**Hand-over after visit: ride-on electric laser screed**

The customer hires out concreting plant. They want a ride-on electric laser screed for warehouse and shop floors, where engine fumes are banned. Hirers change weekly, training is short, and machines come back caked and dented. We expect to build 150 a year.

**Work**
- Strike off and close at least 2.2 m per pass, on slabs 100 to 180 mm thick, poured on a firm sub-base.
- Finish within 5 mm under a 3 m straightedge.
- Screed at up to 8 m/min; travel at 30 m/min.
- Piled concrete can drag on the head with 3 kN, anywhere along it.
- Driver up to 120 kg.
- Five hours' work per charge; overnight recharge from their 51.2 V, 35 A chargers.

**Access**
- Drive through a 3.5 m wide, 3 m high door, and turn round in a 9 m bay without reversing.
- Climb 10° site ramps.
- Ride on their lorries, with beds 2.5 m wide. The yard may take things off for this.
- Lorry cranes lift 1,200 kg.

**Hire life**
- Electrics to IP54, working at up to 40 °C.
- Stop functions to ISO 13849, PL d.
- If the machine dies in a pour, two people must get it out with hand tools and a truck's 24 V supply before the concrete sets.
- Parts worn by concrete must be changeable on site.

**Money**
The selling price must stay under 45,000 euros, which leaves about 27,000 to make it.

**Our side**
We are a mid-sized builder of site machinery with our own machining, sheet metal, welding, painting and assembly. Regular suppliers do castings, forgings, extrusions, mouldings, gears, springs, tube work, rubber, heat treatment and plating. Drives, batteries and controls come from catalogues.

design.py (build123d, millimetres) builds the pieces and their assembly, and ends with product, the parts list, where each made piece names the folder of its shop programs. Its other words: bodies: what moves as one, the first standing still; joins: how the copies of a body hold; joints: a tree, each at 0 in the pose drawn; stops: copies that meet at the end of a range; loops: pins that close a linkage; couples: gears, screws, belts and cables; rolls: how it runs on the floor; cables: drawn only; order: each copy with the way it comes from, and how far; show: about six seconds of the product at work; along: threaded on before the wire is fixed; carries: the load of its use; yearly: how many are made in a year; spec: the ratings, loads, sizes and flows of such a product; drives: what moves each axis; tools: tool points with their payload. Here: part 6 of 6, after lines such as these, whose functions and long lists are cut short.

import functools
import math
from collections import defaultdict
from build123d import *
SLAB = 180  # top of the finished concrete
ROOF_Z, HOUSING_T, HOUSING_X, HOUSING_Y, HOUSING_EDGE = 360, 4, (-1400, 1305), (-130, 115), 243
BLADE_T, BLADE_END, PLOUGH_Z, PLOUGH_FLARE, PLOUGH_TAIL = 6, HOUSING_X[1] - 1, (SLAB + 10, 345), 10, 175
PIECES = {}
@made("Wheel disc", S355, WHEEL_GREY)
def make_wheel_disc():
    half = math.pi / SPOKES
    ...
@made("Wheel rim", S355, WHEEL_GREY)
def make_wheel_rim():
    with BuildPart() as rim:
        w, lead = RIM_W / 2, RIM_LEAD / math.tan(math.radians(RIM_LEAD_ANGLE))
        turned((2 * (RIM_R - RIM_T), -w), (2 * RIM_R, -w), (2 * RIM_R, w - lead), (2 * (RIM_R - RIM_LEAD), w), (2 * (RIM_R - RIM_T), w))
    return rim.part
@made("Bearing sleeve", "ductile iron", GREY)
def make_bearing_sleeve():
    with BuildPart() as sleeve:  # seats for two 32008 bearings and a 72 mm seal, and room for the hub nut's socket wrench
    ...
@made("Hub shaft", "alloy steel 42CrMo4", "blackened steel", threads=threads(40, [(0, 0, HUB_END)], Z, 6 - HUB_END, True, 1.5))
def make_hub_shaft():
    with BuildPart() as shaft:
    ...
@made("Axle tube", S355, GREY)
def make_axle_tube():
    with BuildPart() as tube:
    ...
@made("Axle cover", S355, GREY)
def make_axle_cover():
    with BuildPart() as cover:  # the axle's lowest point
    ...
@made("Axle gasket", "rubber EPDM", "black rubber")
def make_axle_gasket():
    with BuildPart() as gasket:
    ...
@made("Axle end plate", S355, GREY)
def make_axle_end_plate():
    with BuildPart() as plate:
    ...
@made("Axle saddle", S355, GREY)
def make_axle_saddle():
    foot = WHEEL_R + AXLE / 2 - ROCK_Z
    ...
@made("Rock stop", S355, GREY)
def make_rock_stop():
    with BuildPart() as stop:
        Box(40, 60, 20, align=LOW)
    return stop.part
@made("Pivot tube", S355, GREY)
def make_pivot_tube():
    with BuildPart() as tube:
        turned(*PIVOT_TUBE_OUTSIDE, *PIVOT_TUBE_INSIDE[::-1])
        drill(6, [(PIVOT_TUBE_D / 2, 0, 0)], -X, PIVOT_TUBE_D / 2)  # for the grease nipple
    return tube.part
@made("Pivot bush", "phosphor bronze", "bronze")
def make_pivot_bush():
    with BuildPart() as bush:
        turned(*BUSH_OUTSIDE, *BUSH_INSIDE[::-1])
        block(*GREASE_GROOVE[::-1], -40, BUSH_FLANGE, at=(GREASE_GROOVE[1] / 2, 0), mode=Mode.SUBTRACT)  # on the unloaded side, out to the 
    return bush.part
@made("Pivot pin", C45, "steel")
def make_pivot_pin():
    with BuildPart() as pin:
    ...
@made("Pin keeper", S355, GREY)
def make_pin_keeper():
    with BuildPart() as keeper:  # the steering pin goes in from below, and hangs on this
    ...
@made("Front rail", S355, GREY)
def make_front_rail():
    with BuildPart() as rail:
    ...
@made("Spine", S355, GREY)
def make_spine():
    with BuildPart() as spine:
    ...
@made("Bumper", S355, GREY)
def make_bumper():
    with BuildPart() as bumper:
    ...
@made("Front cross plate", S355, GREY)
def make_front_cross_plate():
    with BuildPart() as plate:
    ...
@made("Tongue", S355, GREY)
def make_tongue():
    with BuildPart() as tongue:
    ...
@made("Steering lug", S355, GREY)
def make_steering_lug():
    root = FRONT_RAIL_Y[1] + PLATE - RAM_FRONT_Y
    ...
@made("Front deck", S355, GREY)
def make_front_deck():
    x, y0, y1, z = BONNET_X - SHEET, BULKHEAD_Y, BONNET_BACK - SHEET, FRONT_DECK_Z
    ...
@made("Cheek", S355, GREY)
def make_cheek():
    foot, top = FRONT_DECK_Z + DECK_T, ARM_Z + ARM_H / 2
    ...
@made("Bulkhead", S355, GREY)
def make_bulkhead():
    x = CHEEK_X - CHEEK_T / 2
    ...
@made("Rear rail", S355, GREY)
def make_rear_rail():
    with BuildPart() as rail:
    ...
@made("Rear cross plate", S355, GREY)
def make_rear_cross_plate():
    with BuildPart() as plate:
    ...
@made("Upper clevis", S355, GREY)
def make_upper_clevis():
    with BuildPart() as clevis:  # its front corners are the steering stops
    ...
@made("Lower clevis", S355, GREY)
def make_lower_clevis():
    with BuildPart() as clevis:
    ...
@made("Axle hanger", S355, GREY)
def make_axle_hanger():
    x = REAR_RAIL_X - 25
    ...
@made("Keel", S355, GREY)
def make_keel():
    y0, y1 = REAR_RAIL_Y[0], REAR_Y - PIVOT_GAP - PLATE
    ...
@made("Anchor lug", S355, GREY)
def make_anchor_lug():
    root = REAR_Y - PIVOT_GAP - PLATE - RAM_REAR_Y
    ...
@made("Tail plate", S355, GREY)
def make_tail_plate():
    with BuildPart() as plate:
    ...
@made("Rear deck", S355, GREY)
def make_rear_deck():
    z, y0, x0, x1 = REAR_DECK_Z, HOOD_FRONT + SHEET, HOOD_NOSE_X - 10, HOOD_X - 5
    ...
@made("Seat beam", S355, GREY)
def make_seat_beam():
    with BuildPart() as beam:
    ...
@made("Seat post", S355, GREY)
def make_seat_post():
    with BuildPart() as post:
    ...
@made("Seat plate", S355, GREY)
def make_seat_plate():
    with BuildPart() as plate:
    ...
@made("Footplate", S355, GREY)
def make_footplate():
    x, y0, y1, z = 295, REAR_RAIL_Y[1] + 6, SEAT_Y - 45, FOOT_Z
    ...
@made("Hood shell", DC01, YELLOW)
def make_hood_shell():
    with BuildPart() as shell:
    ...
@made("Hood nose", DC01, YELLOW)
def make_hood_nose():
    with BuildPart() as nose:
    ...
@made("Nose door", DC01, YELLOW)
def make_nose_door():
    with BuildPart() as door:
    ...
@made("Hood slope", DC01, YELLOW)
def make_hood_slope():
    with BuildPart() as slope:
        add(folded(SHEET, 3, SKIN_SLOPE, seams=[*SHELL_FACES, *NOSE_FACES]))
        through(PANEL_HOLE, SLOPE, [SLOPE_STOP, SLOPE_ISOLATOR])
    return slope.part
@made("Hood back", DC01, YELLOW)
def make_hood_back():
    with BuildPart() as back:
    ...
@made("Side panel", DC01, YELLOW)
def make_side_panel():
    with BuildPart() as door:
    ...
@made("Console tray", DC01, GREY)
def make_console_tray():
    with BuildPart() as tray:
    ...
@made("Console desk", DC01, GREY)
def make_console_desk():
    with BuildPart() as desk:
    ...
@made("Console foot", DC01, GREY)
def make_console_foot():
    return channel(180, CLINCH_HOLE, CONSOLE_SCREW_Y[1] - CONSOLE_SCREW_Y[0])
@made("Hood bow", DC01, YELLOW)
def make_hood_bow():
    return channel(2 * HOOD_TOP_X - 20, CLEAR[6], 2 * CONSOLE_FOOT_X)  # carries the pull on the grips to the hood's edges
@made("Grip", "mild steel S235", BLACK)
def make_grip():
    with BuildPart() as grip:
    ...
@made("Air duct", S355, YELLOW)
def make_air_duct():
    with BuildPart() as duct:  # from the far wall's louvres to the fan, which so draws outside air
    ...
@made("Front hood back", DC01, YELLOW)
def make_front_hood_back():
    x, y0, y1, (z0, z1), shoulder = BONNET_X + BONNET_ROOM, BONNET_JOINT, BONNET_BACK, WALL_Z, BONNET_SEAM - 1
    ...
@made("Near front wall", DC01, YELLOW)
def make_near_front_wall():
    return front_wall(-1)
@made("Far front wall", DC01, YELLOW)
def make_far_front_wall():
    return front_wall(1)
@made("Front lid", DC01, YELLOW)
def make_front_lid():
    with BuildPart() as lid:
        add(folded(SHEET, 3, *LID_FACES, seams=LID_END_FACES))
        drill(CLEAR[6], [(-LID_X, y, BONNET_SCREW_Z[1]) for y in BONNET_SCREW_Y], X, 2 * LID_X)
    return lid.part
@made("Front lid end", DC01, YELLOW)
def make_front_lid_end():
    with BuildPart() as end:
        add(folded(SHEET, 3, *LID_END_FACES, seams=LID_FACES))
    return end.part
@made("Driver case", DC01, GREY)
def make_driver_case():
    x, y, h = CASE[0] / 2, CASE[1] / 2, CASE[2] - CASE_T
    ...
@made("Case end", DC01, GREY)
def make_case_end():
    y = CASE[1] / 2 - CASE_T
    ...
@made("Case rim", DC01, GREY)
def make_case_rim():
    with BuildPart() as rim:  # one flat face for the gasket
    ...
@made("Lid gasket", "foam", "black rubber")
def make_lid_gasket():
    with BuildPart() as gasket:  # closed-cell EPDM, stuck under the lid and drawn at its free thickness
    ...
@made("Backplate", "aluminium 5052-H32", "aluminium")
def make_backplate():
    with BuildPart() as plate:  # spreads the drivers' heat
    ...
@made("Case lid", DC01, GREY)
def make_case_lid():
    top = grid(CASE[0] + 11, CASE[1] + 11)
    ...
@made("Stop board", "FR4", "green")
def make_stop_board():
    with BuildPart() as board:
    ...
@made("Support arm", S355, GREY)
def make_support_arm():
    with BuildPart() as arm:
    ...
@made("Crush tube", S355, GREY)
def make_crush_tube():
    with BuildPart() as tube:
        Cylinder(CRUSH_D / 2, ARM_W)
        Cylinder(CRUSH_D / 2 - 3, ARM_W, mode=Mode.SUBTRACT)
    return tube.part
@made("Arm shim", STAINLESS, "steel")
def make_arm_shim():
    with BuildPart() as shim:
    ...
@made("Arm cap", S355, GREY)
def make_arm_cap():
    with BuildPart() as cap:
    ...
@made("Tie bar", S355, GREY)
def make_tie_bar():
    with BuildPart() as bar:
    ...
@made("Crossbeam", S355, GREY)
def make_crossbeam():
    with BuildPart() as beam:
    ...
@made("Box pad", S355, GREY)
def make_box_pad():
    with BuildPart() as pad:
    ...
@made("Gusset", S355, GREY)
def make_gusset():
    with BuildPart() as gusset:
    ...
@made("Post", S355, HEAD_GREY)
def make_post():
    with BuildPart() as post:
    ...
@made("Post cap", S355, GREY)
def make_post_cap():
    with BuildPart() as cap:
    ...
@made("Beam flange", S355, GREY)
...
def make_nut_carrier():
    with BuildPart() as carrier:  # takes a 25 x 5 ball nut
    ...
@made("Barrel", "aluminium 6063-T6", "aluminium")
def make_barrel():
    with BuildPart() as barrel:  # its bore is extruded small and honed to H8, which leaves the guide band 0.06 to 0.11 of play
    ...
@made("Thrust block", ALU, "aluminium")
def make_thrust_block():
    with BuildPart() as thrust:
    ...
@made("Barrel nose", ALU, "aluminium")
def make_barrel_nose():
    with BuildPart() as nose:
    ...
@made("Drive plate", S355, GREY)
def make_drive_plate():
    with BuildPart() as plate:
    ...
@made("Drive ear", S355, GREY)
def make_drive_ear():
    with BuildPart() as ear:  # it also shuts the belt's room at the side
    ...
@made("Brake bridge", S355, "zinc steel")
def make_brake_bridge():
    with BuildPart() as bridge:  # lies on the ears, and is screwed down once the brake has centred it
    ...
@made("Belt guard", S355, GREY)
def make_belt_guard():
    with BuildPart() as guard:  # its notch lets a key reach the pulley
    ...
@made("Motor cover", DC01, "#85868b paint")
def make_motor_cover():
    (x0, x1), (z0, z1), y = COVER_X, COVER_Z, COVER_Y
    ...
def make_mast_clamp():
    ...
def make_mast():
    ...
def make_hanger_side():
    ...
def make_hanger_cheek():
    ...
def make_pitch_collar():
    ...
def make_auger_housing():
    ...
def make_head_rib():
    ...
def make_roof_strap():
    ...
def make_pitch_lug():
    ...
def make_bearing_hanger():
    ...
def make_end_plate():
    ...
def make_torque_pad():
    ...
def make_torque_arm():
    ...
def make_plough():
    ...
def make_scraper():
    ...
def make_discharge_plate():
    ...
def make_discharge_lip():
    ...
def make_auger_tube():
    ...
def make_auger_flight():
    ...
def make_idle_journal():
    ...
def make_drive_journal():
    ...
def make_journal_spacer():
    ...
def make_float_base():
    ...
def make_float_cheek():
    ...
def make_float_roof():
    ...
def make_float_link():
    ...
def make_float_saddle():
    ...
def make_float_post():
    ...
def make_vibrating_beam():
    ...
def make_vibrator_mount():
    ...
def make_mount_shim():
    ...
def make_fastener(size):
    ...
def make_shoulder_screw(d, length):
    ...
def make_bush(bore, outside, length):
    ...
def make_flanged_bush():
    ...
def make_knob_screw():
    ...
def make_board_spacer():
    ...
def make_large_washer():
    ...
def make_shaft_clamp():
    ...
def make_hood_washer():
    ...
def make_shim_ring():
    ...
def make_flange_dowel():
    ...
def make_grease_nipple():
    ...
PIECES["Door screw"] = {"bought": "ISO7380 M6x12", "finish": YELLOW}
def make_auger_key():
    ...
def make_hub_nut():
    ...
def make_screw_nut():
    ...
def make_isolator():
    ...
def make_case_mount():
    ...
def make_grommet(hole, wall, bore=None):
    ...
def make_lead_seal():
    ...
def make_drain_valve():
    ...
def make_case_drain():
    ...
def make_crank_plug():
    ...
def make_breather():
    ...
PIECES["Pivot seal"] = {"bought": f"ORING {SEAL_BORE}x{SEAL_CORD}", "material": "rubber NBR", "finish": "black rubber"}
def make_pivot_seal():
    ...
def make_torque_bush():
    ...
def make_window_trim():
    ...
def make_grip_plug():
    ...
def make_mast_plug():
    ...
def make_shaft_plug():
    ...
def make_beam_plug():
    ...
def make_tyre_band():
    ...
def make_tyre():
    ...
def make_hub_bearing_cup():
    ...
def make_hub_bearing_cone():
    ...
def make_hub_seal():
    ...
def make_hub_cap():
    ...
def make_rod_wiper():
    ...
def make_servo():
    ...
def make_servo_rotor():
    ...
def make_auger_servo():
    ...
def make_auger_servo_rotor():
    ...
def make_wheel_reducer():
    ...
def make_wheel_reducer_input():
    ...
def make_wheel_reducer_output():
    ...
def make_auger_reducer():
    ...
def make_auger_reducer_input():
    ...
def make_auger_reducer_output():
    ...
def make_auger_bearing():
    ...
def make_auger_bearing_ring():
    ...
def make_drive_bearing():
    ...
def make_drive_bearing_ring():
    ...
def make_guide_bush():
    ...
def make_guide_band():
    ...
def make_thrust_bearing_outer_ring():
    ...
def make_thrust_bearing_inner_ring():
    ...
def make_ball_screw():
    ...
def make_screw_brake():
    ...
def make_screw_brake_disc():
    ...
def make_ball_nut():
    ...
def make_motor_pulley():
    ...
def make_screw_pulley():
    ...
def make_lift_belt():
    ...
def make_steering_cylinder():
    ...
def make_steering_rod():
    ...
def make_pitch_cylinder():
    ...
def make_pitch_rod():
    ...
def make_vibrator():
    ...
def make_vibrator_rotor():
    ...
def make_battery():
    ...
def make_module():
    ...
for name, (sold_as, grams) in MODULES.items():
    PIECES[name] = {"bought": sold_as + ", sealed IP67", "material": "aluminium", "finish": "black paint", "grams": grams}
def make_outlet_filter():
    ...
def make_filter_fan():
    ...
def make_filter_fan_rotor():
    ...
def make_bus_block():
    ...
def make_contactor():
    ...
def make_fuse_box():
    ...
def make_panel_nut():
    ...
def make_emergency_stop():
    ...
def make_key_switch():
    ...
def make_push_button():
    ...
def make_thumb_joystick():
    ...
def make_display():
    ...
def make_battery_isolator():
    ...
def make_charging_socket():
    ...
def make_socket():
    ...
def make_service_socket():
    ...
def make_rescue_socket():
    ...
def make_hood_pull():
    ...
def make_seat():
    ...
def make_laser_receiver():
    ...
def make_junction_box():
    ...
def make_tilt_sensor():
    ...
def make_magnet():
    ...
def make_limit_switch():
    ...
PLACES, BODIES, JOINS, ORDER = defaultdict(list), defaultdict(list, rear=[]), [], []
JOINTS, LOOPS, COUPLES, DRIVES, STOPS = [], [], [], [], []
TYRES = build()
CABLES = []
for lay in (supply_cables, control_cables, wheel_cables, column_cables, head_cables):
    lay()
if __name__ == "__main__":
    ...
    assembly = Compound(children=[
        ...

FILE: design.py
        *[place * make_mast_clamp() for place in PLACES["Mast clamp"]],  # Mast clamp
        *[place * make_mast() for place in PLACES["Mast"]],  # Mast
        *[place * make_hanger_side() for place in PLACES["Hanger side"]],  # Hanger side
        *[place * make_hanger_cheek() for place in PLACES["Hanger cheek"]],  # Hanger cheek
        *[place * make_pitch_collar() for place in PLACES["Pitch collar"]],  # Pitch collar
        PLACES["Auger housing"][0] * make_auger_housing(),  # Auger housing-1
        *[place * make_head_rib() for place in PLACES["Head rib"]],  # Head rib
        *[place * make_roof_strap() for place in PLACES["Roof strap"]],  # Roof strap
        *[place * make_pitch_lug() for place in PLACES["Pitch lug"]],  # Pitch lug
        PLACES["Bearing hanger"][0] * make_bearing_hanger(),  # Bearing hanger-1
        PLACES["End plate"][0] * make_end_plate(),  # End plate-1
        PLACES["Torque pad"][0] * make_torque_pad(),  # Torque pad-1
        PLACES["Torque arm"][0] * make_torque_arm(),  # Torque arm-1
        PLACES["Plough"][0] * make_plough(),  # Plough-1
        PLACES["Scraper"][0] * make_scraper(),  # Scraper-1
        PLACES["Discharge plate"][0] * make_discharge_plate(),  # Discharge plate-1
        PLACES["Discharge lip"][0] * make_discharge_lip(),  # Discharge lip-1
        PLACES["Auger tube"][0] * make_auger_tube(),  # Auger tube-1
        *[place * make_auger_flight() for place in PLACES["Auger flight"]],  # Auger flight
        PLACES["Idle journal"][0] * make_idle_journal(),  # Idle journal-1
        PLACES["Drive journal"][0] * make_drive_journal(),  # Drive journal-1
        PLACES["Journal spacer"][0] * make_journal_spacer(),  # Journal spacer-1
        *[place * make_float_base() for place in PLACES["Float base"]],  # Float base
        *[place * make_float_cheek() for place in PLACES["Float cheek"]],  # Float cheek
        *[place * make_float_roof() for place in PLACES["Float roof"]],  # Float roof
        *[place * make_float_link() for place in PLACES["Float link"]],  # Float link
        *[place * make_float_saddle() for place in PLACES["Float saddle"]],  # Float saddle
        *[place * make_float_post() for place in PLACES["Float post"]],  # Float post
        PLACES["Vibrating beam"][0] * make_vibrating_beam(),  # Vibrating beam-1
        PLACES["Vibrator mount"][0] * make_vibrator_mount(),  # Vibrator mount-1
        PLACES["Mount shim"][0] * make_mount_shim(),  # Mount shim-1
        *[place * make_flanged_bush() for place in PLACES["Flanged bush"]],  # Flanged bush
        *[place * make_knob_screw() for place in PLACES["Knob screw"]],  # Knob screw
        *[place * make_board_spacer() for place in PLACES["Board spacer"]],  # Board spacer
        PLACES["Large washer"][0] * make_large_washer(),  # Large washer-1
        *[place * make_shaft_clamp() for place in PLACES["Shaft clamp"]],  # Shaft clamp
        *[place * make_hood_washer() for place in PLACES["Hood washer"]],  # Hood washer
        *[place * make_shim_ring() for place in PLACES["Shim ring"]],  # Shim ring
        *[place * make_grease_nipple() for place in PLACES["Grease nipple"]],  # Grease nipple
        *[place * make_fastener("ISO7380 M6x12") for place in PLACES["Door screw"]],  # Door screw
        PLACES["Auger key"][0] * make_auger_key(),  # Auger key-1
        *[place * make_hub_nut() for place in PLACES["Hub nut"]],  # Hub nut
        *[place * make_screw_nut() for place in PLACES["Screw nut"]],  # Screw nut
        *[place * make_isolator() for place in PLACES["Isolator"]],  # Isolator
        *[place * make_case_mount() for place in PLACES["Case mount"]],  # Case mount
        *[place * make_lead_seal() for place in PLACES["Lead seal"]],  # Lead seal
        *[place * make_drain_valve() for place in PLACES["Drain valve"]],  # Drain valve
        *[place * make_case_drain() for place in PLACES["Case drain"]],  # Case drain
        *[place * make_crank_plug() for place in PLACES["Crank plug"]],  # Crank plug
        *[place * make_breather() for place in PLACES["Breather"]],  # Breather
        *[place * make_flange_dowel() for place in PLACES["Flange dowel"]],  # Flange dowel
        *[place * make_pivot_seal() for place in PLACES["Pivot seal"]],  # Pivot seal
        PLACES["Torque bush"][0] * make_torque_bush(),  # Torque bush-1
        *[place * make_window_trim() for place in PLACES["Window trim"]],  # Window trim
        *[place * make_grip_plug() for place in PLACES["Grip plug"]],  # Grip plug
        *[place * make_mast_plug() for place in PLACES["Mast plug"]],  # Mast plug
        *[place * make_shaft_plug() for place in PLACES["Shaft plug"]],  # Shaft plug
        *[place * make_beam_plug() for place in PLACES["Beam plug"]],  # Beam plug
        *[place * make_tyre_band() for place in PLACES["Tyre band"]],  # Tyre band
        *[place * make_tyre() for place in PLACES["Tyre"]],  # Tyre
        *[place * make_hub_bearing_cup() for place in PLACES["Hub bearing cup"]],  # Hub bearing cup
        *[place * make_hub_bearing_cone() for place in PLACES["Hub bearing cone"]],  # Hub bearing cone
        *[place * make_hub_seal() for place in PLACES["Hub seal"]],  # Hub seal
        *[place * make_hub_cap() for place in PLACES["Hub cap"]],  # Hub cap
        *[place * make_rod_wiper() for place in PLACES["Rod wiper"]],  # Rod wiper
        *[place * make_servo() for place in PLACES["Servo"]],  # Servo
        *[place * make_servo_rotor() for place in PLACES["Servo rotor"]],  # Servo rotor
        PLACES["Auger servo"][0] * make_auger_servo(),  # Auger servo-1
        PLACES["Auger servo rotor"][0] * make_auger_servo_rotor(),  # Auger servo rotor-1
        *[place * make_wheel_reducer() for place in PLACES["Wheel reducer"]],  # Wheel reducer
        *[place * make_wheel_reducer_input() for place in PLACES["Wheel reducer input"]],  # Wheel reducer input
        *[place * make_wheel_reducer_output() for place in PLACES["Wheel reducer output"]],  # Wheel reducer output

        PLACES["Auger reducer"][0] * make_auger_reducer(),  # Auger reducer-1
        PLACES["Auger reducer input"][0] * make_auger_reducer_input(),  # Auger reducer input-1
        PLACES["Auger reducer output"][0] * make_auger_reducer_output(),  # Auger reducer output-1
        PLACES["Auger bearing"][0] * make_auger_bearing(),  # Auger bearing-1
        PLACES["Auger bearing ring"][0] * make_auger_bearing_ring(),  # Auger bearing ring-1
        PLACES["Drive bearing"][0] * make_drive_bearing(),  # Drive bearing-1
        PLACES["Drive bearing ring"][0] * make_drive_bearing_ring(),  # Drive bearing ring-1
        *[place * make_guide_bush() for place in PLACES["Guide bush"]],  # Guide bush
        *[place * make_guide_band() for place in PLACES["Guide band"]],  # Guide band
        *[place * make_thrust_bearing_outer_ring() for place in PLACES["Thrust bearing outer ring"]],  # Thrust bearing outer ring
        *[place * make_thrust_bearing_inner_ring() for place in PLACES["Thrust bearing inner ring"]],  # Thrust bearing inner ring
        *[place * make_ball_screw() for place in PLACES["Ball screw"]],  # Ball screw
        *[place * make_screw_brake() for place in PLACES["Screw brake"]],  # Screw brake
        *[place * make_screw_brake_disc() for place in PLACES["Screw brake disc"]],  # Screw brake disc
        *[place * make_ball_nut() for place in PLACES["Ball nut"]],  # Ball nut
        *[place * make_motor_pulley() for place in PLACES["Motor pulley"]],  # Motor pulley
        *[place * make_screw_pulley() for place in PLACES["Screw pulley"]],  # Screw pulley
        *[place * make_lift_belt() for place in PLACES["Lift belt"]],  # Lift belt
        PLACES["Steering cylinder"][0] * make_steering_cylinder(),  # Steering cylinder-1
        PLACES["Steering rod"][0] * make_steering_rod(),  # Steering rod-1
        *[place * make_pitch_cylinder() for place in PLACES["Pitch cylinder"]],  # Pitch cylinder
        *[place * make_pitch_rod() for place in PLACES["Pitch rod"]],  # Pitch rod
        PLACES["Vibrator"][0] * make_vibrator(),  # Vibrator-1
        PLACES["Vibrator rotor"][0] * make_vibrator_rotor(),  # Vibrator rotor-1
        PLACES["Battery"][0] * make_battery(),  # Battery-1
        *[place * make_module() for place in PLACES["Servo driver"]],  # Servo driver
        PLACES["Auger driver"][0] * make_module(),  # Auger driver-1
        PLACES["Pitch driver"][0] * make_module(),  # Pitch driver-1
        PLACES["Vibrator inverter"][0] * make_module(),  # Vibrator inverter-1
        PLACES["Converter"][0] * make_module(),  # Converter-1
        PLACES["Controller"][0] * make_module(),  # Controller-1
        *[place * make_bus_block() for place in PLACES["Bus block"]],  # Bus block
        *[place * make_filter_fan() for place in PLACES["Filter fan"]],  # Filter fan
        *[place * make_filter_fan_rotor() for place in PLACES["Filter fan rotor"]],  # Filter fan rotor
        *[place * make_outlet_filter() for place in PLACES["Outlet filter"]],  # Outlet filter
        PLACES["Contactor"][0] * make_contactor(),  # Contactor-1
        PLACES["Fuse box"][0] * make_fuse_box(),  # Fuse box-1
        *[place * make_panel_nut() for place in PLACES["Panel nut"]],  # Panel nut
        *[place * make_emergency_stop() for place in PLACES["Emergency stop"]],  # Emergency stop
        PLACES["Key switch"][0] * make_key_switch(),  # Key switch-1
        *[place * make_push_button() for place in PLACES["Push button"]],  # Push button
        *[place * make_thumb_joystick() for place in PLACES["Thumb joystick"]],  # Thumb joystick
        PLACES["Display"][0] * make_display(),  # Display-1
        PLACES["Battery isolator"][0] * make_battery_isolator(),  # Battery isolator-1
        PLACES["Charging socket"][0] * make_charging_socket(),  # Charging socket-1
        PLACES["Socket"][0] * make_socket(),  # Socket-1
        PLACES["Service socket"][0] * make_service_socket(),  # Service socket-1
        PLACES["Rescue socket"][0] * make_rescue_socket(),  # Rescue socket-1
        *[place * make_hood_pull() for place in PLACES["Hood pull"]],  # Hood pull
        PLACES["Seat"][0] * make_seat(),  # Seat-1
        *[place * make_laser_receiver() for place in PLACES["Laser receiver"]],  # Laser receiver
        PLACES["Junction box"][0] * make_junction_box(),  # Junction box-1
        PLACES["Tilt sensor"][0] * make_tilt_sensor(),  # Tilt sensor-1
        *[place * make_magnet() for place in PLACES["Magnet"]],  # Magnet
        *[place * make_limit_switch() for place in PLACES["Limit switch"]],  # Limit switch
        *[place * make_fastener("CLINCH M6") for place in PLACES["Clinch nut M6"]],  # Clinch nut M6
        *[place * make_fastener("ISO7040 M6") for place in PLACES["Lock nut M6"]],  # Lock nut M6
        *[place * make_grommet(32, 4) for place in PLACES["Grommet 32x4"]],  # Grommet 32x4
        *[place * make_grommet(54, 4) for place in PLACES["Grommet 54x4"]],  # Grommet 54x4
        *[place * make_fastener("ISO4762 M8x20") for place in PLACES["Cap screw M8x20"]],  # Cap screw M8x20
        *[place * make_fastener("ISO4762 M8x10") for place in PLACES["Cap screw M8x10"]],  # Cap screw M8x10
        *[place * make_fastener("ISO4017 M10x25") for place in PLACES["Bolt M10x25"]],  # Bolt M10x25
        *[place * make_shoulder_screw(16, 50) for place in PLACES["Shoulder screw 16x50"]],  # Shoulder screw 16x50
        *[place * make_fastener("ISO7040 M12") for place in PLACES["Lock nut M12"]],  # Lock nut M12
        *[place * make_fastener("ISO4762 M8x25") for place in PLACES["Cap screw M8x25"]],  # Cap screw M8x25
        *[place * make_fastener("ISO4762 M6x20") for place in PLACES["Cap screw M6x20"]],  # Cap screw M6x20
        *[place * make_fastener("ISO4762 M12x30") for place in PLACES["Cap screw M12x30"]],  # Cap screw M12x30
        *[place * make_fastener("ISO4017 M6x12") for place in PLACES["Bolt M6x12"]],  # Bolt M6x12
        *[place * make_fastener("ISO4762 M6x16") for place in PLACES["Cap screw M6x16"]],  # Cap screw M6x16
        *[place * make_fastener("ISO7040 M10") for place in PLACES["Lock nut M10"]],  # Lock nut M10
        *[place * make_fastener("ISO4762 M4x8") for place in PLACES["Cap screw M4x8"]],  # Cap screw M4x8
        *[place * make_fastener("ISO4762 M3x6") for place in PLACES["Cap screw M3x6"]],  # Cap screw M3x6
        *[place * make_fastener("ISO4017 M12x90") for place in PLACES["Bolt M12x90"]],  # Bolt M12x90
        *[place * make_fastener("ISO4762 M6x12") for place in PLACES["Cap screw M6x12"]],  # Cap screw M6x12
        *[place * make_fastener("ISO4017 M12x25") for place in PLACES["Bolt M12x25"]],  # Bolt M12x25
        *[place * make_bush(25, 28, 20) for place in PLACES["Bush 25x28x20"]],  # Bush 25x28x20
        *[place * make_fastener("ISO7380 M6x12") for place in PLACES["Button screw M6x12"]],  # Button screw M6x12
        *[place * make_fastener("ISO4762 M10x25") for place in PLACES["Cap screw M10x25"]],  # Cap screw M10x25
        *[place * make_bush(45, 50, 20) for place in PLACES["Bush 45x50x20"]],  # Bush 45x50x20
        *[place * make_fastener("ISO4762 M8x45") for place in PLACES["Cap screw M8x45"]],  # Cap screw M8x45
        *[place * make_fastener("ISO4762 M8x55") for place in PLACES["Cap screw M8x55"]],  # Cap screw M8x55
        *[place * make_fastener("ISO4762 M6x30") for place in PLACES["Cap screw M6x30"]],  # Cap screw M6x30
        *[place * make_fastener("ISO4026 M5x6") for place in PLACES["Set screw M5x6"]],  # Set screw M5x6
        *[place * make_fastener("ISO4762 M4x12") for place in PLACES["Cap screw M4x12"]],  # Cap screw M4x12
        *[place * make_fastener("ISO4017 M12x20") for place in PLACES["Bolt M12x20"]],  # Bolt M12x20
        *[place * make_fastener("ISO7380 M5x10") for place in PLACES["Button screw M5x10"]],  # Button screw M5x10
        *[place * make_bush(20, 23, 25) for place in PLACES["Bush 20x23x25"]],  # Bush 20x23x25
        *[place * make_fastener("ISO4017 M12x65") for place in PLACES["Bolt M12x65"]],  # Bolt M12x65
        *[place * make_fastener("ISO2338 12x70") for place in PLACES["Dowel 12x70"]],  # Dowel 12x70
        *[place * make_fastener("ISO4762 M8x30") for place in PLACES["Cap screw M8x30"]],  # Cap screw M8x30
        *[place * make_shoulder_screw(12, 20) for place in PLACES["Shoulder screw 12x20"]],  # Shoulder screw 12x20
        *[place * make_shoulder_screw(20, 100) for place in PLACES["Shoulder screw 20x100"]],  # Shoulder screw 20x100
        *[place * make_fastener("ISO7040 M16") for place in PLACES["Lock nut M16"]],  # Lock nut M16
        *[place * make_fastener("ISO4762 M10x35") for place in PLACES["Cap screw M10x35"]],  # Cap screw M10x35
        *[place * make_fastener("ROD M14x130") for place in PLACES["Stud M14x130"]],  # Stud M14x130
        *[place * make_fastener("ISO4032 M14") for place in PLACES["Nut M14"]],  # Nut M14
        *[place * make_fastener("ISO4026 M6x6") for place in PLACES["Set screw M6x6"]],  # Set screw M6x6
        PLACES["Bolt M10x20"][0] * make_fastener("ISO4017 M10x20"),  # Bolt M10x20-1
        *[place * make_fastener("ISO7040 M14") for place in PLACES["Lock nut M14"]],  # Lock nut M14
        *[place * make_bush(12, 14, 40) for place in PLACES["Bush 12x14x40"]],  # Bush 12x14x40
        *[place * make_shoulder_screw(12, 55) for place in PLACES["Shoulder screw 12x55"]],  # Shoulder screw 12x55
        *[place * make_fastener("ISO4017 M8x30") for place in PLACES["Bolt M8x30"]],  # Bolt M8x30
        *[place * make_fastener("ISO7040 M8") for place in PLACES["Lock nut M8"]],  # Lock nut M8
        *[place * make_fastener("ISO4017 M8x35") for place in PLACES["Bolt M8x35"]],  # Bolt M8x35
        *[place * make_shoulder_screw(20, 16) for place in PLACES["Shoulder screw 20x16"]],  # Shoulder screw 20x16
        *[place * make_shoulder_screw(12, 40) for place in PLACES["Shoulder screw 12x40"]],  # Shoulder screw 12x40
        PLACES["Grommet 60x2"][0] * make_grommet(60, 2),  # Grommet 60x2-1
        *[place * make_grommet(32, 2) for place in PLACES["Grommet 32x2"]],  # Grommet 32x2
        *[place * make_fastener("ISO4762 M5x8") for place in PLACES["Cap screw M5x8"]],  # Cap screw M5x8
        *[place * make_fastener("ISO4017 M8x20") for place in PLACES["Bolt M8x20"]],  # Bolt M8x20
        *[place * make_fastener("ISO4032 M8") for place in PLACES["Nut M8"]],  # Nut M8
        *[place * make_fastener("ISO7089 M8") for place in PLACES["Washer M8"]],  # Washer M8
        *[place * make_fastener("ISO7089 M14") for place in PLACES["Washer M14"]],  # Washer M14
        *[place * make_fastener("ISO4017 M14x50") for place in PLACES["Bolt M14x50"]],  # Bolt M14x50
        *[place * make_fastener("ISO7380 M6x16") for place in PLACES["Button screw M6x16"]],  # Button screw M6x16
        *[place * make_fastener("ISO4762 M4x45") for place in PLACES["Cap screw M4x45"]],  # Cap screw M4x45
        *[place * make_fastener("ISO4762 M5x16") for place in PLACES["Cap screw M5x16"]],  # Cap screw M5x16
        *[place * make_fastener("STANDOFF M6x6") for place in PLACES["Standoff M6x6"]],  # Standoff M6x6
    ])

product = {
    "name": "Ride-on electric laser screed",
    "yearly": 150,
    "pieces": PIECES,
    "bodies": dict(BODIES),
    "joins": JOINS,
    "joints": JOINTS,
    "stops": STOPS,
    "loops": LOOPS,
    "couples": COUPLES,
    "drives": DRIVES,
    "tools": [{"on": "Auger housing-1", "at": [0, 0, SLAB], "payload_kg": 30}],  # concrete that rides on the head
    "rolls": {"along": [0, 1, 0], "wheels": TYRES},
    "cables": CABLES,
    "order": ORDER,
    "carries": [{"on": ["Seat-1"], "newtons": 1200}],
    "show": [{"move": {"near lift": 200, "far lift": 200}, "seconds": 1},
             {"move": {"steer": 25}, "seconds": 0.8},
             {"move": {"steer": 0, "pitch": 4}, "seconds": 0.8},
             {"move": {"near lift": 0, "far lift": 0, "pitch": 0}, "seconds": 1},
             {"move": {"roll": 700, "auger": 2880, "vibrator": 7200, "float": 2}, "seconds": 2.5, "steady": True},
             {"move": {"near lift": 25, "far lift": -20, "float": 0}, "seconds": 0.6}],
    "spec": {"grams": 900000,
             "volts": 51.2, "watts": 7250, "run_hours": 5,
             "ip": 54,  # of motors, switches, battery, fuse box, contactor and driver cases; the slotted hoods only let air by
             "loads": [{"on": "Plough-1", "newtons": 3000, "way": [0, -1, 0], "at": [0, HOUSING_Y[1] + BLADE_T, SLAB + 50]}]},
}
